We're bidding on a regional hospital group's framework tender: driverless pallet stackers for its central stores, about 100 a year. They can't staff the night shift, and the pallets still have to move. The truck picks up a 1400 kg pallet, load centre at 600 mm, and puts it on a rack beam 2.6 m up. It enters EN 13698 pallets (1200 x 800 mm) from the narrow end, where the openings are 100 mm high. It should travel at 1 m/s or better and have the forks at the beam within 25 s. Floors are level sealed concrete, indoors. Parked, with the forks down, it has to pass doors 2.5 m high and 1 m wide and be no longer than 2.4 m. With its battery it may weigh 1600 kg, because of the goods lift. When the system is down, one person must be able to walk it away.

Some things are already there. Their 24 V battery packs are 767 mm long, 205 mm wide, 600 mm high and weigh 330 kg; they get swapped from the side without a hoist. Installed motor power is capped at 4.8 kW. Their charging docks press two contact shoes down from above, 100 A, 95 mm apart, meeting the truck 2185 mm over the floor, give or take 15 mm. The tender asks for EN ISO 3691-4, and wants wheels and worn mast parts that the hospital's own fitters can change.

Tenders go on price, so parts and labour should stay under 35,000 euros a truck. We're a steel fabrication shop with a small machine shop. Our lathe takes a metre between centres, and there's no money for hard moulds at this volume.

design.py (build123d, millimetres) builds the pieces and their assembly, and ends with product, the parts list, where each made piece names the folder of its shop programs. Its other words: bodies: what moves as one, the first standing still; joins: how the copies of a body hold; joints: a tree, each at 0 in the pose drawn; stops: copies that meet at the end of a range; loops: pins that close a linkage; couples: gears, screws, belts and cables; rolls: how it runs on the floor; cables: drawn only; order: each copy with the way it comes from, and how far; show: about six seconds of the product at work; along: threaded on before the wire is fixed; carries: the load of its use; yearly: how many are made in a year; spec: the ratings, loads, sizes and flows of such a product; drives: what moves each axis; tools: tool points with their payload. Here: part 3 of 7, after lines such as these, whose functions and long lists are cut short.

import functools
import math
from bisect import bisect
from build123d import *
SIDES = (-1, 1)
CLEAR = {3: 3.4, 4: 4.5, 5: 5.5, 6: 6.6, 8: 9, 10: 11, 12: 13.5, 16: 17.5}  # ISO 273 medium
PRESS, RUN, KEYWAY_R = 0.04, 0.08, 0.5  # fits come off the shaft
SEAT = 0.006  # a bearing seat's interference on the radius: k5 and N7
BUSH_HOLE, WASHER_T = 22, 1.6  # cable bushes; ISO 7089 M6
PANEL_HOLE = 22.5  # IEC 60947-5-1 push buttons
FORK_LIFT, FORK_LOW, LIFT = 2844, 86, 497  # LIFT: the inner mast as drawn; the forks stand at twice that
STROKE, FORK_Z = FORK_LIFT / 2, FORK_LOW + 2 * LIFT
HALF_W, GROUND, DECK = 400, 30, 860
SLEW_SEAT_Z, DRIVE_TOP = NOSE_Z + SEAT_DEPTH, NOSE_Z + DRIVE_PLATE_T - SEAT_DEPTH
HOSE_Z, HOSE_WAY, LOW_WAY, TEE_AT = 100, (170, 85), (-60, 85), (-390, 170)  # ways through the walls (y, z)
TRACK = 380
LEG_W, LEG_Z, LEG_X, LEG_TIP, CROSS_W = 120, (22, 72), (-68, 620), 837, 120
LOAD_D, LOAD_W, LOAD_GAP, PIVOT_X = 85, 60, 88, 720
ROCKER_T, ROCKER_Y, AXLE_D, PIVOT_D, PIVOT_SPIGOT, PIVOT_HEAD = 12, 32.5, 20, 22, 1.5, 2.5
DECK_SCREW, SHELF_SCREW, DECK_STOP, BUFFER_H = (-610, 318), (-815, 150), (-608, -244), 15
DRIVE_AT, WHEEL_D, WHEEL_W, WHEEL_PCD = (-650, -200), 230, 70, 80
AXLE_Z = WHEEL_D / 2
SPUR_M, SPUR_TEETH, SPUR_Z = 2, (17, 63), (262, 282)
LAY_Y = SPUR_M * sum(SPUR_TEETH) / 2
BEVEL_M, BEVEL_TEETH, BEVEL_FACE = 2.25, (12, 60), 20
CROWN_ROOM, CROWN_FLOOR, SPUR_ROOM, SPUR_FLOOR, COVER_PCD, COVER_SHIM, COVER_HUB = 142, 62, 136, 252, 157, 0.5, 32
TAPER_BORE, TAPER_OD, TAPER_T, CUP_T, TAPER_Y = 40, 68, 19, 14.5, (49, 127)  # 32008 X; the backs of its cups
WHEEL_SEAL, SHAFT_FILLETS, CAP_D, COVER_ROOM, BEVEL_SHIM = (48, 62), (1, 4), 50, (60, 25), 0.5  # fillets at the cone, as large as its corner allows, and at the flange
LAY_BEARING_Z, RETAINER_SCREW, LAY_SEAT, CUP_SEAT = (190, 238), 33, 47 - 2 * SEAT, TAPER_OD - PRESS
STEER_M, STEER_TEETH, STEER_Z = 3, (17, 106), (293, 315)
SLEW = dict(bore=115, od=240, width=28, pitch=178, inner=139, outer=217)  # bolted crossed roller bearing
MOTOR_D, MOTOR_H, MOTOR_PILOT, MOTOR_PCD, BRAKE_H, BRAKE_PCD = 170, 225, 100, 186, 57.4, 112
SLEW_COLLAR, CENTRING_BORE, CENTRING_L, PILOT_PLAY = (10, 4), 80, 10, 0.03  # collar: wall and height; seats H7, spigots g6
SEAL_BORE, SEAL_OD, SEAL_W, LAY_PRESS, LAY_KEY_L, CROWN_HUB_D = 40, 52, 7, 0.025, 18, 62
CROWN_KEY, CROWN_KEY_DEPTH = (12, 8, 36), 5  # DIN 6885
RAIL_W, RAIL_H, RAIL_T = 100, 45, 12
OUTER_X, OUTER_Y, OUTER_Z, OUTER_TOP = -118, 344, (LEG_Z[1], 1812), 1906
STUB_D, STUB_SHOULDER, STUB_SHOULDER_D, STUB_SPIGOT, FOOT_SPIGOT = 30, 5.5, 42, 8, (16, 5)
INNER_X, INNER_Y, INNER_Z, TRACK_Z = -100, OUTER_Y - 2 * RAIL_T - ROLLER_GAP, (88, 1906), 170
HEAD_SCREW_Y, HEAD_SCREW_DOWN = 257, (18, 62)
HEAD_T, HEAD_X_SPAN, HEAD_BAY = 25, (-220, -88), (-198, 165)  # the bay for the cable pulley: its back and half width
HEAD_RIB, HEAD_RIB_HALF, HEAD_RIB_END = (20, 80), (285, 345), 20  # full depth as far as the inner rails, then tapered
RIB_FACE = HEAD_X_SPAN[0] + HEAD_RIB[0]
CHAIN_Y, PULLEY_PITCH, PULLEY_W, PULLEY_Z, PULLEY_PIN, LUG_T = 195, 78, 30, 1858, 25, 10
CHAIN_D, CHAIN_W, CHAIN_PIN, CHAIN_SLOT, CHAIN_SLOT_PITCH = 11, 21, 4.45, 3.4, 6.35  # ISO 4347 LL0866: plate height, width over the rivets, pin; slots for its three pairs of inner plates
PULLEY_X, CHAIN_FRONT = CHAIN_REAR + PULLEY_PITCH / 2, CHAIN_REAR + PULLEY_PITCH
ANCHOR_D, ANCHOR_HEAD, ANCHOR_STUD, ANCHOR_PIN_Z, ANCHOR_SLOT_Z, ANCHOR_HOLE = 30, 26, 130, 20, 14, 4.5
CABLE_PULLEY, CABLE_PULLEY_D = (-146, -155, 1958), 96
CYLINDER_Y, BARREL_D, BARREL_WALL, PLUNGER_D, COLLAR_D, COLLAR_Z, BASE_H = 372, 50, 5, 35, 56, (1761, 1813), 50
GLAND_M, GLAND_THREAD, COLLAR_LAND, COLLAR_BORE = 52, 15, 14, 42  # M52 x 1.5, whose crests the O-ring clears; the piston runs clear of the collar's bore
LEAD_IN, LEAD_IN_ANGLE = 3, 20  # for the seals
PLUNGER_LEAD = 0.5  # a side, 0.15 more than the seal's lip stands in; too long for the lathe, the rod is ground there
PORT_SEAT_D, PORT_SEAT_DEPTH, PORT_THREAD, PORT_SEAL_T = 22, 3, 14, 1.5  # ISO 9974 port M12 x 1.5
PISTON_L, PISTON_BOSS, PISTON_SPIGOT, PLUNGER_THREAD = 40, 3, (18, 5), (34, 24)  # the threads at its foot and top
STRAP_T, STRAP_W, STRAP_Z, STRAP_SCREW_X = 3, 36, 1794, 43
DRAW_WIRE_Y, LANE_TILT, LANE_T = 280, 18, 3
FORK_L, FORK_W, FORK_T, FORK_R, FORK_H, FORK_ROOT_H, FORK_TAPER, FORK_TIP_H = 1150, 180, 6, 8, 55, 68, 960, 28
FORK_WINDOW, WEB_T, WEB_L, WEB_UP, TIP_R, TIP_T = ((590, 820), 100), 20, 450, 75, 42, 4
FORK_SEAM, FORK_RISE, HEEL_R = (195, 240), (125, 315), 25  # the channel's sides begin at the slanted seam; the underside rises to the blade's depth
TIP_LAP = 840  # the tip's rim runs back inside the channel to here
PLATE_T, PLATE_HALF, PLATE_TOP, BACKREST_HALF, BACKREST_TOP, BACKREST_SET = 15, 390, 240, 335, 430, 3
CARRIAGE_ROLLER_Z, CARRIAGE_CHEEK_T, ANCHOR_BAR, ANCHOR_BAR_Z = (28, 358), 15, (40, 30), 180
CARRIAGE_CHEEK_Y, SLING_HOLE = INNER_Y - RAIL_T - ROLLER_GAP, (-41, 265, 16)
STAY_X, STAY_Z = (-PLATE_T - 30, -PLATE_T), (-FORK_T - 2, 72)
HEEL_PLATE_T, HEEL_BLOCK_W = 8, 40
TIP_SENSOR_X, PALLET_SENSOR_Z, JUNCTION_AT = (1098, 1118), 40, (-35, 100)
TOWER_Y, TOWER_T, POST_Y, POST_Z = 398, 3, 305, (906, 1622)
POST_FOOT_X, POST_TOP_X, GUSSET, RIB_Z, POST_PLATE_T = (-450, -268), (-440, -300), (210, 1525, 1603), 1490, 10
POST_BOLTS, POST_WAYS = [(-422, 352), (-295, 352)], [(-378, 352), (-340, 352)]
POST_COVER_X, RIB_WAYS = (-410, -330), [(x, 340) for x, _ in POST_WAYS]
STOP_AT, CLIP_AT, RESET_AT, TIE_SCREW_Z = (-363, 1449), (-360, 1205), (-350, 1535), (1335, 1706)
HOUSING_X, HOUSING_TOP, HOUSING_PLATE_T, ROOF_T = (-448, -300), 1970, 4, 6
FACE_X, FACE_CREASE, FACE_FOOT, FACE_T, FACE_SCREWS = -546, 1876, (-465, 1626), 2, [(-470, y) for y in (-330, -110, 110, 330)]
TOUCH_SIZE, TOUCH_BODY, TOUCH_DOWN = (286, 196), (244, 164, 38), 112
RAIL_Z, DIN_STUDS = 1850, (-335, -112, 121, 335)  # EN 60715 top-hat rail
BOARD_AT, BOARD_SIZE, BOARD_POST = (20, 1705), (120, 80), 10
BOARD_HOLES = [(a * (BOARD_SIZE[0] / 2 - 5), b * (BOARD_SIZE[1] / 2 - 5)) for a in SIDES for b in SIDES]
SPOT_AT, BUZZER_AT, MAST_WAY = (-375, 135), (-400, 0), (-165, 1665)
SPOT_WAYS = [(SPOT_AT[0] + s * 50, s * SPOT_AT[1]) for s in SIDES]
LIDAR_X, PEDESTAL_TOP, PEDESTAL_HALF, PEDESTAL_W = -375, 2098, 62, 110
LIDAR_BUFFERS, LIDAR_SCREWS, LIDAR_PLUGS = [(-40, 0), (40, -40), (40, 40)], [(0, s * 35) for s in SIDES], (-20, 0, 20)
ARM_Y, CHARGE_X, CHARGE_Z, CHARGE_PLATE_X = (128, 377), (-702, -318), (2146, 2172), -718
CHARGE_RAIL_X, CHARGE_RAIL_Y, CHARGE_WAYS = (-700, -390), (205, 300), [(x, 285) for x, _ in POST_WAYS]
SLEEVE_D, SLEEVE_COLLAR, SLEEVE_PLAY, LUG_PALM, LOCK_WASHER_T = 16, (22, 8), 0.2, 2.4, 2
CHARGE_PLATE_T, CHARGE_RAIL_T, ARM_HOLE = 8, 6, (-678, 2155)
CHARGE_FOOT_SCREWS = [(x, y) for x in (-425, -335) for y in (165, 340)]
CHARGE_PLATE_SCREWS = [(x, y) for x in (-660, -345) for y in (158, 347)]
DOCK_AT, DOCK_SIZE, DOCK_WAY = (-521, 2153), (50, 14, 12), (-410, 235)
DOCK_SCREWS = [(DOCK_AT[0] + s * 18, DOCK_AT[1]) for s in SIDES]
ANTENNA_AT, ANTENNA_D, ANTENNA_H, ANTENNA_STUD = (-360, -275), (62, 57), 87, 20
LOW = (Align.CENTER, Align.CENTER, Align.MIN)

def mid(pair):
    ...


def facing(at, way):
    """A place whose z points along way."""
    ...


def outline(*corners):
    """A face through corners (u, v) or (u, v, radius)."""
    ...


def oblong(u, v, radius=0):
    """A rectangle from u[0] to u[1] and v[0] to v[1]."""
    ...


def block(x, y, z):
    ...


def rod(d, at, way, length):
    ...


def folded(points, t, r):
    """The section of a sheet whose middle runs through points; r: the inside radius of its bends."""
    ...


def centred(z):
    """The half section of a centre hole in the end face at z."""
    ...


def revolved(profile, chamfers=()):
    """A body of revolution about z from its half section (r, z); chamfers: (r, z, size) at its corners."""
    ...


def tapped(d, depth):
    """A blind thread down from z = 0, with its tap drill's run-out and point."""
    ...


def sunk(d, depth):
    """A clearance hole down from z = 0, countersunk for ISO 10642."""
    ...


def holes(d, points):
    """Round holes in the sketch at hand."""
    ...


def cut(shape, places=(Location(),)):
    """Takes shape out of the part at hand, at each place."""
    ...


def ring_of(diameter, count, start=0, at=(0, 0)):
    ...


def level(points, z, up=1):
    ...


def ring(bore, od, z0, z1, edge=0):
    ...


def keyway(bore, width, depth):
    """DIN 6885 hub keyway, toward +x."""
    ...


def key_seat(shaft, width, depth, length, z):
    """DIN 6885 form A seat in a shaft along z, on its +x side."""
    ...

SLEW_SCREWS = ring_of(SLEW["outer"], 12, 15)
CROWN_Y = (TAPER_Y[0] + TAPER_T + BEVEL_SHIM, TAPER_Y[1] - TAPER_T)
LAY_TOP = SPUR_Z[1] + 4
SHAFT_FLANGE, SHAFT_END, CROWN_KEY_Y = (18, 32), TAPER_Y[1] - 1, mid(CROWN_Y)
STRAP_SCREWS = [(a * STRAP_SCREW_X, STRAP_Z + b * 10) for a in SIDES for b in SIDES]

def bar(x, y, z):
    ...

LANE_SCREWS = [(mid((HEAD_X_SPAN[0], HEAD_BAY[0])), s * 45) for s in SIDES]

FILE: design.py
def make_mast_head():
    """Its ears carry pulleys and plungers; between them it is only the rib's top flange, behind the cable pulley."""
    (rear, front), (back, bay) = HEAD_X_SPAN, HEAD_BAY
    half = [(back, bay, 12), (front, bay, 8), (front, HALF_W - 2, 24), (-175, HALF_W - 2, 30), (-250, 325, 20), (-250, 262, 12), (rear, 235, 20)]
    with BuildPart() as head:
        with BuildSketch():
            add(outline(*half, *[(c[0], -c[1], *c[2:]) for c in half[::-1]]))
            holes(6, LANE_SCREWS)
        extrude(amount=HEAD_T)
        cut(sunk(12, HEAD_T), level([(OUTER_X, s * CYLINDER_Y) for s in SIDES], HEAD_T))
    return head.part


def make_head_rib():
    """Runs unbroken behind the chains from ear to ear and carries their moment, 2.6 kN m; z = 0 under the head."""
    (t, depth), (knee, end) = HEAD_RIB, HEAD_RIB_HALF
    half = [(knee, -depth, 20), (end, -HEAD_RIB_END, 10), (end, 0)]
    with BuildPart() as rib:
        with BuildSketch(Plane.YZ):
            add(outline(*half, *[(-c[0], *c[1:]) for c in half[::-1]]))
            holes(CLEAR[10], [(s * HEAD_SCREW_Y, -down) for s in SIDES for down in HEAD_SCREW_DOWN])
        extrude(amount=t)
    return rib.part


def make_pulley_lug():
    """Also a gusset between head and rib."""
    top, back = INNER_Z[1] - PULLEY_Z, RIB_FACE - PULLEY_X
    with BuildPart() as lug:
        with BuildSketch(Plane.XZ):
            add(outline((back, top), (back, -26), (25, -26, 22), (35, top)))
            holes(PULLEY_PIN, [(0, 0)])
        extrude(amount=LUG_T / 2, both=True)
    return lug.part


def make_chain_pulley():
    tread, rim, half, bore, way = (PULLEY_PITCH - CHAIN_D - 1) / 2, PULLEY_PITCH / 2, PULLEY_W / 2, PULLEY_PIN / 2 + 1.5, (CHAIN_W + 1) / 2
    with BuildPart() as pulley:
        add(revolved([(bore, -half), (rim, -half), (rim, -way - 1), (tread, -way), (tread, way), (rim, way + 1), (rim, half), (bore, half)], [(r, z, 0.5) for r in (bore, rim) for z in (-half, half)]))
    return pulley.part


PULLEY_SPAN = PULLEY_W + 1 + 2 * LUG_T


def make_pulley_pin():
    r, clip = (PULLEY_PIN - 0.04) / 2, PULLEY_SPAN + 0.3
    with BuildPart() as pin:
        add(revolved([(0, -4), (16, -4), (16, 0), (r, 0), (r, clip), (11.95, clip), (11.95, clip + 1.3), (r, clip + 1.3), (r, clip + 4.5), (0, clip + 4.5)], [(16, -4, 1), (r, clip + 4.5, 1)]))
    return pin.part


def make_chain_anchor():
    r = ANCHOR_D / 2
    with BuildPart() as anchor:
        add(revolved([*centred(-ANCHOR_STUD)[::-1], (8, -ANCHOR_STUD), (8, -9), (6.6, -7.6), (6.6, -3), (r, 0), (r, ANCHOR_HEAD), (0, ANCHOR_HEAD)], [(8, -ANCHOR_STUD, 1.3), (r, ANCHOR_HEAD, 1)]))
        cut(block((-r, r), (-CHAIN_SLOT / 2, CHAIN_SLOT / 2), (ANCHOR_SLOT_Z, ANCHOR_HEAD)), [Pos(0, k * CHAIN_SLOT_PITCH) for k in (-1, 0, 1)])
        cut(rod(ANCHOR_HOLE, (0, -r, ANCHOR_PIN_Z), (0, 1, 0), ANCHOR_D))
    return anchor.part


def make_cable_pulley_lug():
    low = INNER_Z[1] + HEAD_T - CABLE_PULLEY[2]
    with BuildPart() as lug:
        with BuildSketch(Plane.XZ):
            add(outline((-60, low), (28, low), (22, 20, 14), (-112, 4, 6), (-112, low + 2, 6), (-64, low + 2)))
            holes(8, [(0, 0)])
        extrude(amount=LUG_T / 2, both=True)
    return lug.part


def make_cable_pulley():
    rim = CABLE_PULLEY_D / 2
    with BuildPart() as pulley:
        add(revolved([(7.125, -11.3), (12, -11.3), (12, -8), (rim, -8), (rim, -5.5), (rim - 7, -4), (rim - 7, 4), (rim, 5.5), (rim, 8), (7.125, 8)], [(rim, z, 0.5) for z in (-8, 8)]))
    return pulley.part


def make_cable_pulley_axle():
    with BuildPart() as axle:
        add(revolved([(4.25, 0), (7, 0), (7, 20), (12, 20), (12, 23), (4.25, 23)], [(7, 0, 0.5), (12, 23, 0.5)]))
    return axle.part


LANE = Plane(origin=(HEAD_X_SPAN[0] - 14, 0, INNER_Z[1] + HEAD_T - 22), x_dir=(0, -1, 0), z_dir=(-math.cos(math.radians(LANE_TILT)), 0, math.sin(math.radians(LANE_TILT))))
LANE_HOLES = [(s * 36.5, -35) for s in SIDES]


def make_lane_bracket():
    top, drop = INNER_Z[1] + HEAD_T + LANE_T / 2, LANE.offset(-LANE_T / 2)
    knee = drop.from_local_coords((0, (top - drop.origin.Z) / LANE.y_dir.Z, 0))
    foot = drop.from_local_coords((0, -66, 0))
    with BuildPart() as bracket:
        with BuildSketch(Plane.XZ):
            add(folded([(HEAD_BAY[0], top), (knee.X, knee.Z), (foot.X, foot.Z)], LANE_T, LANE_T))
        extrude(amount=60, both=True)
        cut(rod(CLEAR[6], (0, 0, top - 3), (0, 0, 1), 6), [Pos(*p) for p in LANE_SCREWS])
        cut(rod(CLEAR[5], (0, 0, -4), (0, 0, 1), 5), [LANE.location * Pos(*p) for p in LANE_HOLES])
    return bracket.part


# ---------------------------------------------------------------- lift cylinders, single-acting
BORE = BARREL_D - 2 * BARREL_WALL
BASE_TOP = LEG_Z[1] + BASE_H
GLAND_Z = (COLLAR_Z[0] + COLLAR_LAND, COLLAR_Z[1] + 8)
PISTON_Z = GLAND_Z[0] - STROKE
PLUNGER_Z = (PISTON_Z + PISTON_BOSS, INNER_Z[1])
SEAL_Z, WIPER_Z = GLAND_Z[0] + 16, GLAND_Z[1] - 8
BARREL_Z = (BASE_TOP, COLLAR_Z[0])
LEAD_IN_RISE = LEAD_IN * math.tan(math.radians(LEAD_IN_ANGLE))
PORT = facing((PORT_SEAT_DEPTH - BARREL_D / 2, 0, HOSE_Z - LEG_Z[1]), (-1, 0, 0))


def make_cylinder_base():
    r = BARREL_D / 2
    with BuildPart() as base:
        add(revolved([(0, -12), (10, -12), (10, 0), (r, 0), (r, BASE_H), (BORE / 2 - 0.15, BASE_H), (BORE / 2 - 0.15, BASE_H + 8), (4, BASE_H + 8), (4, HOSE_Z - LEG_Z[1] - 6), (0, HOSE_Z - LEG_Z[1] - 8.4)],
                     [(10, -12, 1), (r, BASE_H, 2), (BORE / 2 - 0.15, BASE_H + 8, 1)]))
        cut(revolved([(0, PORT_SEAT_DEPTH), (PORT_SEAT_D / 2, PORT_SEAT_DEPTH), (PORT_SEAT_D / 2, 0), (6, 0), (6, -PORT_THREAD), (5.25, -PORT_THREAD), (5.25, -23), (0, -26.15)]), [PORT])
    return base.part


def make_cylinder_barrel():
    """Cold-drawn cylinder tube, EN 10305-1, sold with its bore honed to H8; it alone guides the piston."""
    with BuildPart() as barrel:
        with BuildSketch():
            Circle(BARREL_D / 2)
            holes(BORE, [(0, 0)])
        extrude(amount=BARREL_Z[1] - BARREL_Z[0])
    return barrel.part


def make_cylinder_collar():
    r, h, thread = COLLAR_D / 2, COLLAR_Z[1] - COLLAR_Z[0], GLAND_M / 2
    relief = h - GLAND_THREAD - 3
    with BuildPart() as collar:
        add(revolved([(BARREL_D / 2 + 0.15, -8), (r, -8), (r, h), (thread, h), (thread, h - GLAND_THREAD), (thread + 0.2, h - GLAND_THREAD), (thread + 0.2, relief), (24 + LEAD_IN_RISE, relief),
                      (24, relief - LEAD_IN), (24, COLLAR_LAND), (COLLAR_BORE / 2, COLLAR_LAND), (COLLAR_BORE / 2, 0), (BARREL_D / 2 + 0.15, 0)], [(r, h, 0.5)]))
        cut(rod(8, (0, 0, COLLAR_LAND / 2), (-1, 0, 0), r))  # M8 x 1 for the bleed plug
    return collar.part


GLAND_HOLES = [facing((0, s * COLLAR_D / 2, mid((COLLAR_Z[1], GLAND_Z[1])) - GLAND_Z[0]), (0, s, 0)) for s in SIDES]  # for a DIN 1810 B hook spanner


def make_gland():
    (z0, z1), bore, thread = GLAND_Z, (PLUNGER_D + RUN) / 2, GLAND_M / 2
    seal, wiper, face = SEAL_Z - z0 - 8, WIPER_Z - z0, COLLAR_Z[1] - z0
    with BuildPart() as gland:  # grooves for a 35 x 43 x 6 rod seal, a 35 x 43 x 5 wiper and a 44.4 x 2 O-ring; its thread is locked
        add(revolved([(bore, 0), (23.95, 0), (23.95, 2.5), (22.4, 2.5), (22.4, 5.2), (23.95, 5.2), (23.95, face - GLAND_THREAD), (thread - 1, face - GLAND_THREAD), (thread, face - GLAND_THREAD + 1),
                      (thread, face - 3), (thread - 1.1, face - 3), (thread - 1.1, face), (COLLAR_D / 2, face), (COLLAR_D / 2, z1 - z0),
                      (bore + 1.5, z1 - z0), (bore + 1.5, wiper + 5), (21.5, wiper + 5), (21.5, wiper), (bore, wiper), (bore, seal + 8), (21.5, seal + 8), (21.5, seal + 2), (bore, seal + 2)], [(bore, 0, 0.5), (23.95, 0, 0.5)]))
        cut(revolved([(0, 0), (2.5, 0), (2.5, -3.5), (0, -5)]), GLAND_HOLES)
    return gland.part


PLUNGER_L = PLUNGER_Z[1] - PLUNGER_Z[0]
PLUNGER_FLANK = [(PLUNGER_D / 2, PLUNGER_L - LEAD_IN), (PLUNGER_D / 2 - PLUNGER_LEAD, PLUNGER_L)]


def make_plunger():
    """The gland's seals, oiled, ride up the ground lead-in at its top; the reamed seat in its foot centres the piston."""
    seat, depth = PISTON_SPIGOT[0] / 2, PISTON_SPIGOT[1] + 1.5
    with BuildPart() as plunger:
        add(revolved([(0, depth + 0.6 * seat), (seat, depth), (seat, 0), (PLUNGER_D / 2, 0), *PLUNGER_FLANK, (0, PLUNGER_L)]))
        for place, thread in zip((facing((0, 0, 0), (0, 0, -1)), Pos(0, 0, PLUNGER_L)), PLUNGER_THREAD):
            cut(tapped(12, thread), [place])
    return plunger.part


def make_guide_piston():
    """Guides the plunger's foot and stops it at the gland; its spigot centres it, and oil passes through two holes and round the boss."""
    r, spigot, top = (BORE - 0.3) / 2, (PISTON_SPIGOT[0] - PILOT_PLAY) / 2, PISTON_BOSS + PISTON_SPIGOT[1]
    with BuildPart() as piston:
        add(revolved([(CLEAR[12] / 2, top), (spigot, top), (spigot, PISTON_BOSS), (12, PISTON_BOSS), (12, 0), (r, 0), (r, -PISTON_L), (10, -PISTON_L), (10, 13 - PISTON_L), (CLEAR[12] / 2, 13 - PISTON_L)],
                     [(spigot, top, 0.5), (r, 0, 0.5), (r, -PISTON_L, 1)]))
        cut(rod(5, (0, 0, 0), (0, 0, -1), PISTON_L), [Pos(0, s * 15) for s in SIDES])
    return piston.part


def make_cylinder_strap():
    r, t, y = COLLAR_D / 2, STRAP_T, CYLINDER_Y - OUTER_Y
    with BuildPart() as strap:
        with BuildSketch():
            with BuildLine():
                CenterArc((0, y), r + t / 2, 0, 180)
                for s in SIDES:
                    FilletPolyline((s * (r + t / 2), y), (s * (r + t / 2), t / 2), (s * (RAIL_W / 2 + 1), t / 2), radius=1.5 * t)
            trace(line_width=t)
        extrude(amount=STRAP_W / 2, both=True)
        cut(rod(CLEAR[6], (0, -1, 0), (0, 1, 0), t + 2), [Pos(x, 0, z - STRAP_Z) for x, z in STRAP_SCREWS])
    return strap.part


# ---------------------------------------------------------------- carriage and forks; z = 0 on top of the forks
WEB_Y = FORK_W / 2 - FORK_T - WEB_T / 2
ROOT_HALF, HEEL_Y, WEB_TOP = WEB_Y - WEB_T / 2 - 0.1, WEB_Y + WEB_T / 2, -FORK_T - FORK_R
JUNCTION_SCREWS = [(JUNCTION_AT[0] + s * 32, JUNCTION_AT[1]) for s in SIDES]


def make_carriage_plate():
    half = [(150, 155, 25), (182, PLATE_TOP, 15), (PLATE_HALF, PLATE_TOP, 28), (PLATE_HALF, -FORK_ROOT_H, 8)]
    with BuildPart() as plate:
        with BuildSketch(Plane.YZ):
            add(outline(*half, *[(-c[0], *c[1:]) for c in half[::-1]]))
            for y in (s * TRACK / 2 for s in SIDES):
                add(oblong((y - WEB_Y, y + WEB_Y), (-FORK_ROOT_H, STAY_Z[0])), mode=Mode.SUBTRACT)
                for s in SIDES:
                    add(oblong((y + s * ROOT_HALF, y + s * (HEEL_Y + 0.1)), (-FORK_ROOT_H, WEB_UP + 25)), mode=Mode.SUBTRACT)
                    add(oblong((y + s * HEEL_Y, y + s * (HEEL_Y + HEEL_PLATE_T + 0.1)), (-FORK_ROOT_H, WEB_UP + 0.1)), mode=Mode.SUBTRACT)
            holes(18.5, [(0, PALLET_SENSOR_Z)])
            holes(5, JUNCTION_SCREWS)
        extrude(amount=-PLATE_T)
    return plate.part


def make_backrest():
    with BuildPart() as backrest:
        with BuildSketch(Plane.YZ):
            add(outline((-BACKREST_HALF, PLATE_TOP), (BACKREST_HALF, PLATE_TOP), (BACKREST_HALF, BACKREST_TOP, 12), (-BACKREST_HALF, BACKREST_TOP, 12)))
            add(oblong((-231, 231), (PLATE_TOP - 50, BACKREST_TOP - 45), 25), mode=Mode.SUBTRACT)
        extrude(amount=-PLATE_T)
    return backrest.part


def make_carriage_cheek():
    top = INNER_Z[1] - FORK_LOW - STROKE - 10
    with BuildPart() as cheek:
        with BuildSketch(Plane.XZ):
            add(outline((STAY_X[0], STAY_Z[0]), (STAY_X[0], STAY_Z[1]), (-PLATE_T, STAY_Z[1]), (-PLATE_T, PLATE_TOP - 20), (-PLATE_T - BACKREST_SET, PLATE_TOP - 2), (-PLATE_T - BACKREST_SET, top - 20),
                        (-60, top, 10), (INNER_X - STUB_D, top, 10), (INNER_X - STUB_D, STAY_Z[0], 10)))
            holes(STUB_D + 0.2, [(INNER_X, z) for z in CARRIAGE_ROLLER_Z])
            holes(SLING_HOLE[2], [SLING_HOLE[:2]])
        extrude(amount=CARRIAGE_CHEEK_T / 2, both=True)
    return cheek.part


def make_carriage_stay():
    """Behind the plate, it joins the uprights of a fork's two webs and twists their moment into the cheek."""
    return bar(STAY_X[1] - STAY_X[0], 2 * ROOT_HALF, STAY_Z[1] - STAY_Z[0])


def make_heel_block():
    """Stands beside a web's upright, where the stay can't go for the leg under the fork, and shares the heel's moment."""
    return bar(STAY_X[1] - STAY_X[0], HEEL_BLOCK_W, FORK_ROOT_H + WEB_UP)


def make_anchor_bar():
    with BuildPart() as anchor_bar:
        Box(ANCHOR_BAR[0], 2 * (CARRIAGE_CHEEK_Y - CARRIAGE_CHEEK_T), ANCHOR_BAR[1])
        cut(rod(CLEAR[16] - 1, (0, 0, -20), (0, 0, 1), 40), [Pos(0, s * CHAIN_Y) for s in SIDES])
    return anchor_bar.part


TIP_HALF = FORK_W / 2 - FORK_T - FORK_R


def tip_plan(root, inset=0):
    """Corners of the fork tip's plan: from root each side to its round end."""
    lean = math.atan2(root - TIP_R, FORK_L - TIP_R - FORK_TAPER)
    corner = TIP_R - 6
    end = root - (FORK_L - inset - FORK_TAPER) * math.tan(lean) + 4
    return [(FORK_TAPER, -root), (FORK_L - inset, -end, corner - inset), (FORK_L - inset, end, corner - inset), (FORK_TAPER, root)]


def make_fork():
    y = FORK_W / 2 - FORK_T / 2
    with BuildPart() as fork:
        with BuildSketch(Plane.YZ):
            add(folded([(-y, -FORK_ROOT_H), (-y, -FORK_T / 2), (y, -FORK_T / 2), (y, -FORK_ROOT_H)], FORK_T, FORK_R))
        extrude(amount=FORK_TAPER)
        with BuildSketch(Plane.XZ):
            add(outline((0, WEB_TOP), (FORK_SEAM[0], WEB_TOP), (FORK_SEAM[1], 5 - FORK_H), (FORK_SEAM[1], -FORK_H - 5), (FORK_RISE[1], -FORK_H), (FORK_TAPER, -FORK_H + 2), (FORK_TAPER, -80), (0, -80)))
        extrude(amount=FORK_W, both=True, mode=Mode.SUBTRACT)
        for s in SIDES:
            cut(block((0, FORK_SEAM[0]), (s * ROOT_HALF, s * FORK_W), (WEB_TOP, 0)))
        with BuildSketch():
            add(outline(*tip_plan(TIP_HALF)))
        extrude(amount=-FORK_T)
        with BuildSketch():
            add(oblong(FORK_WINDOW[0], (-FORK_WINDOW[1] / 2, FORK_WINDOW[1] / 2), 20))
        extrude(amount=-FORK_T, mode=Mode.SUBTRACT)
        cut(sunk(4, FORK_T), level([(x, 0) for x in TIP_SENSOR_X], 0))
    return fork.part


def make_fork_tip():
    """The rim under the tip; its legs lap the channel's sides, so that the section is unbroken where these end."""
    (x0, y0), (x1, y1) = [c[:2] for c in tip_plan(TIP_HALF - 1, FORK_T / 2 - 1)[:1:-1]]
    side = FORK_W / 2 - FORK_T - TIP_T / 2 - 0.1
    knee = x0 - (side - y0) * (x1 - x0) / (y0 - y1)
    half = [(TIP_LAP, side), (knee, side), (x1, y1)]
    with BuildPart() as tip:
        with BuildSketch(Plane.XY.offset(-FORK_T)):
            add(folded([(x, -y) for x, y in half] + half[::-1], TIP_T, TIP_R - 10))
        extrude(amount=FORK_T - FORK_H + 2)
        with BuildSketch(Plane.XZ):
            add(outline((FORK_TAPER - 5, -FORK_H), (FORK_L - TIP_R - 5, -FORK_TIP_H), (FORK_L + 5, -FORK_TIP_H), (FORK_L + 5, -80), (FORK_TAPER - 5, -80)))
            add(outline((TIP_LAP, 0), (TIP_LAP, WEB_TOP), (knee + 5, WEB_TOP), (FORK_TAPER + 8, -FORK_T), (FORK_TAPER + 8, 0)))
        extrude(amount=FORK_W, both=True, mode=Mode.SUBTRACT)
        cut(rod(9, (FORK_L + 1, 0, -17), (-1, 0, 0), 10))
    return tip.part


def make_fork_web():
    """An L: it passes through a slot in the carriage plate and rises behind it, beside the stay."""
    with BuildPart() as web:
        with BuildSketch(Plane.XZ):
            add(outline((STAY_X[0], -FORK_ROOT_H, 20), (FORK_RISE[0], -FORK_ROOT_H), (FORK_RISE[1], -FORK_H - 2), (WEB_L, -FORK_H - 2, 4), (WEB_L, WEB_TOP, 4), (FORK_SEAM[0] - 0.5, WEB_TOP, 4),
                        (FORK_SEAM[0] - 0.5, 0), (0, 0, HEEL_R), (0, WEB_UP), (STAY_X[0], WEB_UP)))
        extrude(amount=WEB_T / 2, both=True)
    return web.part

def make_heel_plate():
    """Doubles a web on the outside, from behind the carriage plate to the slanted seam, where it is welded to the channel's side."""
    root, seam, end = FORK_RISE[0], FORK_SEAM[0] - 0.5, FORK_SEAM[1] - 0.5
    under = -FORK_ROOT_H + (FORK_ROOT_H - FORK_H - 2) * (end - root) / (FORK_RISE[1] - root)
    with BuildPart() as plate:
        with BuildSketch(Plane.XZ):
            add(outline((STAY_X[0], -FORK_ROOT_H, 20), (root, -FORK_ROOT_H), (end, under), (end, 5 - FORK_H), (seam, WEB_TOP), (seam, 0), (0, 0, HEEL_R), (0, WEB_UP), (STAY_X[0], WEB_UP)))
        extrude(amount=HEEL_PLATE_T / 2, both=True)
    return plate.part


# ---------------------------------------------------------------- tower
def post_x(z, inset=0):
    """The post's front and rear face at height z."""
    k = (z - POST_Z[0]) / (POST_Z[1] - POST_Z[0])
    return tuple(a + (b - a) * k + s * inset for a, b, s in zip(POST_FOOT_X, POST_TOP_X, (1, -1)))


def post_prism(inset, y0):
    """The post's taper from y0 out to its web, with rounded edges there."""
    with BuildPart() as prism:
        with BuildSketch(Plane.XZ.offset(-y0)):
            add(outline(*[(post_x(z, inset)[k], z) for k, z in ((0, POST_Z[0] - 20), (1, POST_Z[0] - 20), (1, POST_Z[1] + 20), (0, POST_Z[1] + 20))]))
        extrude(amount=TOWER_Y - inset - y0, dir=(0, 1, 0))
        fillet(prism.faces().sort_by(Axis.Y)[-1].edges().filter_by(lambda e: e.length > 500), 2 * TOWER_T - inset)
    return prism.part


CLIP_SCREWS = [(CLIP_AT[0] + s * 30, CLIP_AT[1] + 12) for s in SIDES]
TIE_SCREWS = [[(STOP_AT[0] + s * 26, TIE_SCREW_Z[0]) for s in SIDES], [(-393 + s * 13, TIE_SCREW_Z[1]) for s in SIDES]]


def post(side):
    with BuildPart() as part:
        add(post_prism(0, GUSSET[0]))
        cut(post_prism(TOWER_T, GUSSET[0] - 1))
        with BuildSketch(Plane.YZ.offset(-500)):
            add(outline((POST_Y, POST_Z[0]), (HALF_W, POST_Z[0]), (HALF_W, POST_Z[1]), (GUSSET[0], POST_Z[1]), (GUSSET[0], GUSSET[2]), (POST_Y, GUSSET[1], 5)))
        extrude(amount=300, mode=Mode.INTERSECT)
        cut(block((mid(POST_TOP_X), 0), (0, POST_Y), POST_Z))
        for d, points in ((PANEL_HOLE, [STOP_AT]), (3, CLIP_SCREWS), (CLEAR[4], TIE_SCREWS[0])):
            cut(rod(d, (0, TOWER_Y - 5, 0), (0, 1, 0), 6), [Pos(x, 0, z) for x, z in points])
        if side < 0:
            cut(rod(PANEL_HOLE, (0, 0, -5), (0, 0, 1), 6), [on_post_front(-RESET_AT[0], RESET_AT[1])])
    return part.part if side > 0 else part.part.mirror(Plane.XZ)


def on_post_front(y, z):
    return facing((post_x(z)[0], y, z), (POST_Z[0] - POST_Z[1], 0, POST_TOP_X[0] - POST_FOOT_X[0]))


def make_near_post():
    return post(-1)


def make_far_post():
    return post(1)


POST_MID = (POST_Y + TOWER_Y - TOWER_T) / 2


def post_plate(z, openings):
    """A plate inside a post, the same either way up; z is its middle."""
    x0, x1 = post_x(z + POST_PLATE_T / 2, TOWER_T + 0.1)
    half = (TOWER_Y - TOWER_T - POST_Y) / 2
    with BuildPart() as plate:
        with BuildSketch():
            add(outline((x0, -half), (x1, -half), (x1, half, 4), (x0, half, 4)))
            for d, points in openings:
                holes(d, [(x, y - POST_MID) for x, y in points])
        extrude(amount=POST_PLATE_T / 2, both=True)
        cut(tapped(5, 10), [facing((x, -half, 0), (0, -1, 0)) for x in POST_COVER_X])
    return plate.part


def make_post_foot():
    return post_plate(POST_Z[0] + POST_PLATE_T / 2, ((CLEAR[12], POST_BOLTS), (25, POST_WAYS)))


def make_post_gusset():  # one with the rear flange, which the brake couldn't fold that deep
    with BuildPart() as gusset:
        with BuildSketch(Plane.YZ):
            add(outline((0, 0), (0, GUSSET[1] - POST_Z[1] + 0.3), (GUSSET[0] - POST_Y, GUSSET[2] - POST_Z[1] + 0.3), (GUSSET[0] - POST_Y, 0)))
        extrude(amount=TOWER_T)
    return gusset.part


def make_post_rib():
    return post_plate(RIB_Z, ((28, RIB_WAYS),))


def post_cover(side):
    lean = math.atan2(POST_Y - GUSSET[0], GUSSET[2] - GUSSET[1])
    t = FACE_T
    knee = (POST_Y - t / 2, GUSSET[1] - t / 2 * math.tan(lean / 2))
    with BuildPart() as cover:
        with BuildSketch(Plane.YZ.offset(-500)):
            add(folded([(knee[0], POST_Z[0]), knee, (knee[0] - 118 * math.sin(lean), knee[1] + 118 * math.cos(lean))], t, 2))
        extrude(amount=300)
        add(post_prism(0, GUSSET[0] - 10), mode=Mode.INTERSECT)
        cut(rod(CLEAR[5], (0, POST_Y - 5, 0), (0, 1, 0), 6), [Pos(x, 0, z) for x in POST_COVER_X for z in (POST_Z[0] + POST_PLATE_T / 2, RIB_Z)])
    return cover.part if side > 0 else cover.part.mirror(Plane.XZ)


def make_near_post_cover():
    return post_cover(-1)


def make_far_post_cover():
    return post_cover(1)


BOARD_SCREWS = [(BOARD_AT[0] + u, BOARD_AT[1] + v) for u, v in BOARD_HOLES]
HOUSING_IN = (HOUSING_X[1] - TOWER_T, TOWER_Y - TOWER_T)


def make_housing_shell():
    x, y = HOUSING_X[1] - TOWER_T / 2, TOWER_Y - TOWER_T / 2
    with BuildPart() as shell:
        with BuildSketch(Plane.XY.offset(POST_Z[1])):
            add(folded([(HOUSING_X[0], -y), (x, -y), (x, y), (HOUSING_X[0], y)], TOWER_T, TOWER_T))
        extrude(amount=HOUSING_TOP - POST_Z[1])
        for d, points in ((5, [(y, RAIL_Z) for y in DIN_STUDS]), (3, BOARD_SCREWS), (BUSH_HOLE, [MAST_WAY, (-MAST_WAY[0], MAST_WAY[1])])):
            cut(rod(d, (x - 3, 0, 0), (1, 0, 0), 6), [Pos(0, y, z) for y, z in points])
        cut(rod(CLEAR[4], (0, -HALF_W, 0), (0, 1, 0), 2 * HALF_W), [Pos(x, 0, z) for x, z in TIE_SCREWS[1]])
    return shell.part


PEDESTAL_SCREWS = [(LIDAR_X + a * 35, b * (PEDESTAL_HALF + 20)) for a in SIDES for b in SIDES]
LIDAR_WAY = (-330, -135)


def make_housing_floor():
    x, y = HOUSING_IN
    with BuildPart() as floor:
        with BuildSketch():
            add(outline((HOUSING_X[0], -y), (x, -y, 3.5), (x, y, 3.5), (HOUSING_X[0], y)))
            for s in SIDES:
                add(oblong((-428, -315), (s * 300, s * 380), 12), mode=Mode.SUBTRACT)
            holes(CLEAR[8], [(SPOT_AT[0], s * SPOT_AT[1]) for s in SIDES])
            holes(12, SPOT_WAYS)
            holes(PANEL_HOLE, [BUZZER_AT])
        extrude(amount=HOUSING_PLATE_T)
    return floor.part


def make_housing_roof():
    x, y = HOUSING_IN
    with BuildPart() as roof:
        with BuildSketch():
            add(outline((FACE_SCREWS[0][0] - 15, 20 - y, 6), (HOUSING_X[0], 20 - y), (HOUSING_X[0], -y), (x, -y, 3.5), (x, y, 3.5), (HOUSING_X[0], y), (HOUSING_X[0], y - 20), (FACE_SCREWS[0][0] - 15, y - 20, 6)))
            holes(5, FACE_SCREWS)
            holes(6, PEDESTAL_SCREWS + CHARGE_FOOT_SCREWS)
            holes(BUSH_HOLE, [*CHARGE_WAYS, LIDAR_WAY])
            holes(12, [DOCK_WAY])
            holes(PANEL_HOLE, [ANTENNA_AT])
        extrude(amount=-ROOF_T)
    return roof.part


FACE_WAY = Vector(FACE_FOOT[0] - FACE_X, 0, FACE_FOOT[1] - FACE_CREASE).normalized()
FACE = Plane(origin=Vector(FACE_X, 0, FACE_CREASE) + FACE_WAY * TOUCH_DOWN, x_dir=(0, -1, 0), z_dir=(FACE_WAY.Z, 0, -FACE_WAY.X))
TOUCH_SCREWS = [(a * (TOUCH_SIZE[0] / 2 - 10), b * 60) for a in SIDES for b in SIDES]
SOCKET_DOWN = -132
SOCKET_SCREWS = [(s * 32, SOCKET_DOWN) for s in SIDES]


def face_line(inset):
    """The front cover's profile, inset from its outside."""
    slant = FACE.offset(-inset)
    on = lambda x=None, z=None: slant.origin + FACE_WAY * ((x - slant.origin.X) / FACE_WAY.X if z is None else (z - slant.origin.Z) / FACE_WAY.Z)
    knee, foot = on(x=FACE_X + inset), on(z=FACE_FOOT[1] + inset)
    return [(HOUSING_X[0] - 1, HOUSING_TOP - inset), (FACE_X + inset, HOUSING_TOP - inset), (knee.X, knee.Z), (foot.X, foot.Z), (HOUSING_X[0] - 1, foot.Z)]


def make_housing_face():
    with BuildPart() as face:
        with BuildSketch(Plane.XZ):
            add(folded(face_line(FACE_T / 2), FACE_T, FACE_T))
        extrude(amount=TOWER_Y - FACE_T, both=True)
        with BuildSketch(FACE):
            RectangleRounded(TOUCH_BODY[0] + 2, TOUCH_BODY[1] + 2, 2)
            with Locations(*TOUCH_SCREWS, *SOCKET_SCREWS):
                Circle(CLEAR[4] / 2)
            with Locations((0, SOCKET_DOWN)):
                Circle(5)
        extrude(amount=-FACE_T, mode=Mode.SUBTRACT)
        cut(rod(CLEAR[5], (0, 0, HOUSING_TOP - 5), (0, 0, 1), 6), [Pos(*p) for p in FACE_SCREWS])
    return face.part


def make_face_cheek():
    line = face_line(0)
    with BuildPart() as cheek:
        with BuildSketch(Plane.XZ):
            add(outline(line[0], *[(*p, 2 * FACE_T) for p in line[1:4]], line[4]))
        extrude(amount=FACE_T / 2, both=True)
    return cheek.part


ROOF_Z = HOUSING_TOP - FACE_T
LIDAR_PLATE_Z = PEDESTAL_TOP + BUFFER_H


def make_lidar_pedestal():
    t, y, h = TOWER_T, PEDESTAL_HALF, PEDESTAL_TOP - ROOF_Z
    with BuildPart() as pedestal:
        with BuildSketch(Plane.YZ):
            add(folded([(-y - 32, t / 2), (-y, t / 2), (-y, h - t / 2), (y, h - t / 2), (y, t / 2), (y + 32, t / 2)], t, t))
        extrude(amount=PEDESTAL_W / 2, both=True)
        with BuildSketch(Plane.XZ):
            add(oblong((-34, 4), (28, h - 28), 6))
        extrude(amount=y + 5, both=True, mode=Mode.SUBTRACT)
        cut(rod(CLEAR[6], (0, 0, -1), (0, 0, 1), t + 2), [Pos(x - LIDAR_X, v) for x, v in PEDESTAL_SCREWS])
        cut(rod(CLEAR[6], (0, 0, h - t - 1), (0, 0, 1), t + 2), [Pos(*p) for p in LIDAR_BUFFERS])
        cut(rod(12, (0, 0, h - t - 1), (0, 0, 1), t + 2), [Pos(*p) for p in LIDAR_SCREWS])
    return pedestal.part


def make_lidar_plate():
    with BuildPart() as plate:
        with BuildSketch():
            RectangleRounded(128, 124, 16)
        extrude(amount=6)
        cut(sunk(6, 6), level(LIDAR_BUFFERS, 6))
        cut(rod(CLEAR[5], (0, 0, 0), (0, 0, 1), 6), [Pos(*p) for p in LIDAR_SCREWS])
    return plate.part


CHARGE_STUDS = [(x, y) for x in (CHARGE_RAIL_X[0] + 70, CHARGE_RAIL_X[1] - 25) for y in CHARGE_RAIL_Y]


def make_charging_arm():
    t, (y0, y1), (x0, x1), (z0, z1), foot = TOWER_T, ARM_Y, CHARGE_X, CHARGE_Z, ROOF_Z + HOUSING_PLATE_T
    with BuildPart() as arm:
        with BuildSketch(Plane.YZ.offset(x0)):
            add(folded([(y0 + t / 2, foot), (y0 + t / 2, z1 - t / 2), (y1 - t / 2, z1 - t / 2), (y1 - t / 2, foot)], t, t))
        extrude(amount=x1 - x0)
        with BuildSketch(Plane.XZ):
            add(outline((x0 - 1, z0), (-441, z0, 6), (-441, foot - 1), (x0 - 1, foot - 1)))
            add(oblong((-392, x1 - 18), (foot + 14, z0 + 12), 6))
        extrude(amount=-HALF_W, mode=Mode.SUBTRACT)
        cut(rod(6, (ARM_HOLE[0], 0, ARM_HOLE[1]), (0, 1, 0), HALF_W))
        cut(rod(3, (0, y1, 0), (0, -1, 0), t), [Pos(x, 0, z) for x, z in DOCK_SCREWS])
        for d, points in ((44, CHARGE_STUDS), (CLEAR[5], CHARGE_PLATE_SCREWS)):
            cut(rod(d, (0, 0, z1 - t - 1), (0, 0, 1), t + 2), [Pos(*p) for p in points])
    return arm.part


def make_arm_foot():
    with BuildPart() as foot:
        with BuildSketch():
            add(oblong((-446, CHARGE_X[1] + 6), (ARM_Y[0] - 8, ARM_Y[1] + 8), 6))
            holes(CLEAR[6], CHARGE_FOOT_SCREWS)
            holes(20, CHARGE_WAYS)  # M20 x 1.5 for the cable glands
            holes(BUSH_HOLE, [DOCK_WAY])
        extrude(amount=HOUSING_PLATE_T)
    return foot.part


def make_charging_plate():
    with BuildPart() as plate:
        with BuildSketch():
            add(oblong((CHARGE_PLATE_X, CHARGE_X[1]), (ARM_Y[0] - 8, ARM_Y[1] + 8), 14))
            holes(SLEEVE_D + 0.5, CHARGE_STUDS)
        extrude(amount=CHARGE_PLATE_T)
        cut(sunk(5, CHARGE_PLATE_T), level(CHARGE_PLATE_SCREWS, CHARGE_PLATE_T))
    return plate.part


def make_charging_rail():
    with BuildPart() as strip:
        with BuildSketch():
            add(oblong(CHARGE_RAIL_X, (-22, 22), 8))
        extrude(amount=CHARGE_RAIL_T)
        cut(sunk(8, CHARGE_RAIL_T), level([(x, 0) for x, _ in CHARGE_STUDS[::2]], CHARGE_RAIL_T))
    return strip.part


SLEEVE_L = CHARGE_PLATE_T + SLEEVE_PLAY + SLEEVE_COLLAR[1]


def make_contact_sleeve():
    """Carries current and clamping force from rail to lug; its collar holds the plastic plate without squeezing it."""
    bore, r, big = CLEAR[8] / 2, SLEEVE_D / 2, SLEEVE_COLLAR[0] / 2
    with BuildPart() as contact:
        add(revolved([(bore, 0), (big, 0), (big, SLEEVE_COLLAR[1]), (r, SLEEVE_COLLAR[1]), (r, SLEEVE_L), (bore, SLEEVE_L)], [(big, 0, 0.5), (r, SLEEVE_L, 0.5)]))
    return contact.part


def make_signal_board():
    with BuildPart() as board:
        with BuildSketch():
            Rectangle(*BOARD_SIZE)
            holes(3.2, BOARD_HOLES)
        extrude(amount=1.6)
    return board.part


# ---------------------------------------------------------------- standard parts
KEY_AF = {3: 2.5, 4: 3, 5: 4, 6: 5, 8: 6, 10: 8, 12: 10}
SPANNER = {5: (8, 3.5, 4.7), 6: (10, 4, 5.2), 8: (13, 5.3, 6.8), 10: (16, 6.4, 8.4), 12: (18, 7.5, 10.8), 16: (24, 10, 14.8)}  # across flats, head, nut


def hexagon(af, z0, z1):
    with BuildPart() as part:
        with BuildSketch(Plane.XY.offset(z0)):
            RegularPolygon(af / 2, 6, major_radius=False)
        extrude(amount=z1 - z0)
    return part.part


@functools.cache
def screw(name):
    norm, size = name.split()
    d, length = map(int, size[1:].split("x"))
    r, tip = d / 2, [(0, -length), (0.4 * d, -length), (d / 2, 0.1 * d - length)]
    small = {3: 2, 4: 2.5, 5: 3, 6: 4, 8: 5, 10: 6, 12: 8}
    with BuildPart() as part:
        if norm == "ISO4762":
            head = {3: 5.5, 4: 7, 5: 8.5, 6: 10, 8: 13, 10: 16, 12: 18}[d] / 2
            add(revolved(tip + [(r, 0), (head, 0), (head, 0.9 * d), (head - 0.1 * d, d), (0, d)]))
            cut(hexagon(KEY_AF[d], 0.45 * d, d))
        elif norm == "ISO7380":
            head, k = {3: 5.7, 4: 7.6, 5: 9.5, 6: 10.5, 8: 14}[d] / 2, 0.55 * d
            add(revolved(tip + [(r, 0), (head, 0), (head, 0.15 * k), (0.9 * head, 0.4 * k), (0.42 * d, k), (0, k)]))
            cut(hexagon(small[d], 0.35 * k, k))
        elif norm == "ISO10642":
            add(revolved(tip + [(r, -0.62 * d), (1.12 * d, 0), (0, 0)]))
            cut(hexagon(small[d], -0.44 * d, 0))
        elif norm == "ISO4026":
            add(revolved(tip + [(r, 0), (0, 0)]))
            cut(hexagon(d / 2, -d / 2, 0))
        else:
            add(revolved(tip + [(r, 0), (0, 0)]))
            add(hexagon(SPANNER[d][0], 0, SPANNER[d][1]))
    return part.part


def nut(d):
    with BuildPart() as part:
        add(hexagon(SPANNER[d][0], 0, SPANNER[d][2]))
        cut(rod(d, (0, 0, 0), (0, 0, 1), 20))
    return part.part


def dowel(d, length):
    return revolved([(0, 0), (d / 2, 0), (d / 2, length), (0, length)], [(d / 2, z, d / 10) for z in (0, length)])


def make_anchor_pin():
    r, groove = CHAIN_PIN / 2, ANCHOR_D + 0.2
    return revolved([(0, -2), (4, -2), (4, 0), (r, 0), (r, groove), (1.6, groove), (1.6, groove + 0.65), (r, groove + 0.65), (r, 33), (0, 33)], [(4, -2, 0.4), (r, 33, 0.5)])


def make_oil_plug():
    with BuildPart() as plug:
        add(revolved([(0, -8), (5, -8), (5, 0), (7, 0), (7, 3), (0, 3)], [(5, -8, 0.7), (7, 3, 0.5)]))
        cut(hexagon(5, -2, 3))
    return plug.part


def make_breather():
    with BuildPart() as plug:
        add(revolved([(0, -8), (5, -8), (5, 0), (5.5, 0), (5.5, 8), (6.5, 8), (6.5, 14), (0, 14)], [(5, -8, 0.7), (6.5, 14, 1)]))
        add(hexagon(14, 0, 6))
        cut(rod(4, (0, 0, -8), (0, 0, 1), 16))
        cut(rod(2, (-7, 0, 7), (1, 0, 0), 14))
    return plug.part


def make_bleed_plug():
    with BuildPart() as plug:
        add(revolved([(0, -8), (4, -8), (4, 0), (0, 0)], [(4, -8, 0.7)]))
        cut(hexagon(4, -4, 0))
    return plug.part


def make_rivet_nut():  # as set, without the fold behind the wall
    return revolved([(2.8, 0.6), (3.95, 0.6), (3.95, 0), (3.52, 0), (3.52, -9.8), (2.5, -9.8), (2.5, -4.3), (2.8, -4.3)], [(3.52, -9.8, 0.4)])


def circlip(groove, od, t):
    with BuildPart() as part:
        add(ring(groove, od, 0, t))
        cut(block((0, od), (-1.5, 1.5), (0, t)))
    return part.part


def e_clip(groove, od, t):
    with BuildPart() as part:
        add(ring(groove, od, 0, t))
        cut(block((0, od), (-0.42 * groove, 0.42 * groove), (0, t)))
    return part.part


def spring_pin(d, wall, length):
    with BuildPart() as part:
        add(ring(d - 2 * wall, d, -length, 0, wall / 2))
        cut(block((0, d), (-0.06 * d, 0.06 * d), (-length, 0)))
    return part.part


def parallel_key(width, height, length):
    with BuildPart() as key:
        with BuildSketch():
            SlotOverall(length, width)
        extrude(amount=height)
        chamfer(key.faces().sort_by(Axis.Z)[0].edges() + key.faces().sort_by(Axis.Z)[-1].edges(), 0.3)
    return key.part


def wrapped_bush(bore, od, length):
    with BuildPart() as bush:
        Cylinder(od / 2, length, align=LOW)
        chamfer(bush.edges().filter_by(GeomType.CIRCLE), 0.6, 0.6 * math.tan(math.radians(20)), reference=bush.faces().filter_by(GeomType.CYLINDER)[0])
        Cylinder(bore / 2, 3 * length, mode=Mode.SUBTRACT)
        chamfer(bush.edges().filter_by(GeomType.CIRCLE).filter_by(lambda e: abs(e.radius - bore / 2) < 0.01), 0.1 * (od - bore))
        with Locations((0, -od / 2, 0)):
            Box(0.1 + 0.008 * od, od, 3 * length, mode=Mode.SUBTRACT)
    return bush.part


def race(bore, od, width, outer):
    """One ring of a ball bearing."""
    split_at = bore + 0.32 * (od - bore)
    return ring(split_at + 0.5, od, 0, width, 0.3) if outer else ring(bore, split_at, 0, width)


def rolling_ring(inside, outside, width, pitch, outer, ridge=3):
    """One ring of a roller bearing; the rollers are drawn as a ridge on the inner one."""
    p, c, r = pitch / 2 + (0.25 if outer else -0.25), width / 2, (outside if outer else inside) / 2
    return revolved([(p, 0), (r, 0), (r, width), (p, width), (p, c + ridge), (p + ridge, c), (p, c - ridge)], [(r, z, 0.8) for z in (0, width)])


def make_taper_cup():
    return revolved([(28, 0), (TAPER_OD / 2, 0), (TAPER_OD / 2, CUP_T), (31.5, CUP_T)])


def make_taper_cone():
    r = TAPER_BORE / 2
    return revolved([(r, 0), (24, 0), (24, 2), (28.4, 2), (31.4, CUP_T), (26.5, 16), (26.5, TAPER_T), (r, TAPER_T)], [(r, z, 1.1) for z in (0, TAPER_T)])


def make_slewing_outer_ring():
    with BuildPart() as part:
        add(rolling_ring(SLEW["bore"], SLEW["od"], SLEW["width"], SLEW["pitch"], True, 8))
        with Locations(*level(SLEW_SCREWS, SLEW["width"])):
            CounterBoreHole(4.5, 7, 8.6)
    return part.part


def make_slewing_inner_ring():
    with BuildPart() as part:
        add(rolling_ring(SLEW["bore"], SLEW["od"], SLEW["width"], SLEW["pitch"], False, 8))
        cut(rod(8, (0, 0, 0), (0, 0, 1), SLEW["width"]), [Pos(*p) for p in ring_of(SLEW["inner"], 12)])
    return part.part


def bevel_teeth(teeth, mate, shift, start):
    """Straight bevel teeth about z, their apex at the origin."""
    m, cone = BEVEL_M, math.atan2(teeth, mate)
    reach, pitch = m * math.hypot(teeth, mate) / 2, m * teeth / 2 / math.cos(cone)
    base = pitch * math.cos(math.radians(20))
    involute = lambda r: math.tan(math.acos(min(base / r, 1))) - math.acos(min(base / r, 1))
    half = lambda r: (m * (math.pi / 2 + 0.728 * shift) - 0.25) / (2 * pitch) + involute(pitch) - involute(r)
    back = Plane(origin=(reach * math.sin(cone), 0, reach * math.cos(cone)), x_dir=(math.cos(cone), 0, -math.sin(cone)), z_dir=(math.sin(cone), 0, math.cos(cone)))
    heights = [shift - 1.6, -0.3, 0.2, shift + 0.95] if shift > 0 else [shift - 1.6, -0.6, 0, shift + 0.95]
    flank = [(r * math.cos(half(r)) - pitch, r * math.sin(half(r))) for r in (pitch + m * h for h in heights)]
    heel = [back.from_local_coords(p) for p in flank + [(u, -v) for u, v in flank[::-1]]]
    toe = 1 - BEVEL_FACE / reach
    tooth = Solid.make_loft([Wire.make_polygon(heel), Wire.make_polygon([p * toe for p in heel])], ruled=True)
    root = back.from_local_coords((m * (shift - 1.3), 0))
    return [Rot(0, 0, start + 360 * k / teeth) * tooth for k in range(teeth)], (root.X, root.Z), (root.X * toe, root.Z * toe)


LAY_KEY_Z = mid(SPUR_Z)


def make_bevel_pinion():
    teeth, heel, toe = bevel_teeth(*BEVEL_TEETH, 0.35, 15)
    seat, clip, top = LAY_BEARING_Z[0] - BEVEL_SHIM - AXLE_Z, SPUR_Z[1] - AXLE_Z, LAY_TOP - AXLE_Z
    with BuildPart() as part:
        add(revolved([(0, toe[1]), toe, heel, (heel[0], 71), (13, 71), (13, seat), (10 + SEAT, seat), (10 + SEAT, SPUR_FLOOR - AXLE_Z), (10, SPUR_FLOOR - AXLE_Z), (10, clip), (9.5, clip), (9.5, clip + 1.3), (10, clip + 1.3), (10, top), (0, top)]))
        add(teeth)
        cut(key_seat(20, 6, 3.5, LAY_KEY_L, LAY_KEY_Z - AXLE_Z))
    return part.part


def make_crown_wheel():
    teeth, heel, toe = bevel_teeth(*BEVEL_TEETH[::-1], -0.35, 0)
    z0, z1, r, hub = CROWN_Y[0] - LAY_Y, CROWN_Y[1] - LAY_Y, (TAPER_BORE - PRESS) / 2 + SEAT, CROWN_HUB_D / 2
    with BuildPart() as part:
        add(revolved([(r, z0), (hub, z0), (hub, toe[1] + 2), (toe[0] - 1, toe[1] + 2), toe, heel, (heel[0] - 1.5, z1 - 2.5), (hub, z1 - 2.5), (hub, z1), (r, z1)], [(r, z0, 0.5)]))
        add(teeth)
        extrude(Plane.XY.offset(z0) * keyway(TAPER_BORE, CROWN_KEY[0], CROWN_KEY[1] - CROWN_KEY_DEPTH + 0.3), z1 - z0, mode=Mode.SUBTRACT)
    return part.part


def make_drive_wheel_centre():
    w, (a, _) = WHEEL_W / 2, SHAFT_FLANGE
    with BuildPart() as part:
        add(revolved([(25, a - 12), (84, a - 12), (86, -w), (95, -w), (95, w), (86, w), (84, a), (25, a)]))
        cut(rod(CLEAR[12], (0, 0, 0), (0, 0, 1), a), [Pos(*p) for p in ring_of(WHEEL_PCD, 5)])
    return part.part


def make_load_wheel_hub():
    return revolved([(AXLE_D / 2, -ROCKER_Y), (15, -ROCKER_Y), (15, -22), (19, -22), (19, 22), (15, 22), (15, ROCKER_Y), (AXLE_D / 2, ROCKER_Y)])


def make_load_wheel_core():
    w = LOAD_W / 2
    return revolved([(15.2, -w), (30, -w), (30, w), (15.2, w), (15.2, 22.2), (19.1, 22.2), (19.1, -22.2), (15.2, -22.2)])


# ---------------------------------------------------------------- bought units
MOTOR_TOP, MOTOR_KEY_Z = DRIVE_TOP + MOTOR_H, mid(SPUR_Z)
BRAKE_KEY_Z, BRAKE_TOP = MOTOR_TOP + 19, MOTOR_TOP + BRAKE_H
BRAKE_SCREWS, ENCODER_SCREWS, MOTOR_STUDS = ring_of(BRAKE_PCD, 3, 90), [(s * 36, 0) for s in SIDES], [(x, -102) for x in (-25, 0, 25)]


def make_motor_stator():
    z, r = DRIVE_TOP, MOTOR_D / 2
    with BuildPart() as part:
        add(revolved([(12.6, z - 4), ((MOTOR_PILOT - PILOT_PLAY) / 2, z - 4), ((MOTOR_PILOT - PILOT_PLAY) / 2, z), (102, z), (102, z + 12), (r, z + 12), (r, z + 35), (r - 4, z + 35), (r - 4, MOTOR_TOP - 35), (r, MOTOR_TOP - 35), (r, MOTOR_TOP),
                      (10.1, MOTOR_TOP), (10.1, MOTOR_TOP - 25), (50.4, MOTOR_TOP - 25), (50.4, z + 20), (12.6, z + 20)]))
        add(block((-40, 40), (-117, -70), (MOTOR_TOP - 75, MOTOR_TOP - 45)))
        add([rod(8, (x, y, MOTOR_TOP - 45), (0, 0, 1), 15) for x, y in MOTOR_STUDS])
        cut(rod(CLEAR[8], (0, 0, z), (0, 0, 1), 12), [Pos(*p) for p in ring_of(MOTOR_PCD, 4, 45)])
        cut(tapped(6, 16), level(BRAKE_SCREWS, MOTOR_TOP))
    return part.part


def make_motor_rotor():
    z, low, top = DRIVE_TOP, SPUR_Z[0] - 2, BRAKE_TOP + 40
    with BuildPart() as part:
        add(revolved([(0, low - 4), (8, low - 4), (8, low - 1.1), (7.6, low - 1.1), (7.6, low), (8, low), (8, SPUR_Z[1] + 2), (12.5, SPUR_Z[1] + 2), (12.5, STEER_Z[0] + 4), (SEAL_BORE / 2 - 2, STEER_Z[0] + 4),
                      (SEAL_BORE / 2, STEER_Z[0] + 9), (SEAL_BORE / 2, z - 5), (12.5, z - 5), (12.5, z + 20.2), (50, z + 20.2), (50, MOTOR_TOP - 25.2), (10, MOTOR_TOP - 25.2), (10, top), (0, top)]))
        cut(key_seat(16, 5, 3, 20, MOTOR_KEY_Z))
        cut(key_seat(20, 6, 3.5, 14, BRAKE_KEY_Z))
    return part.part
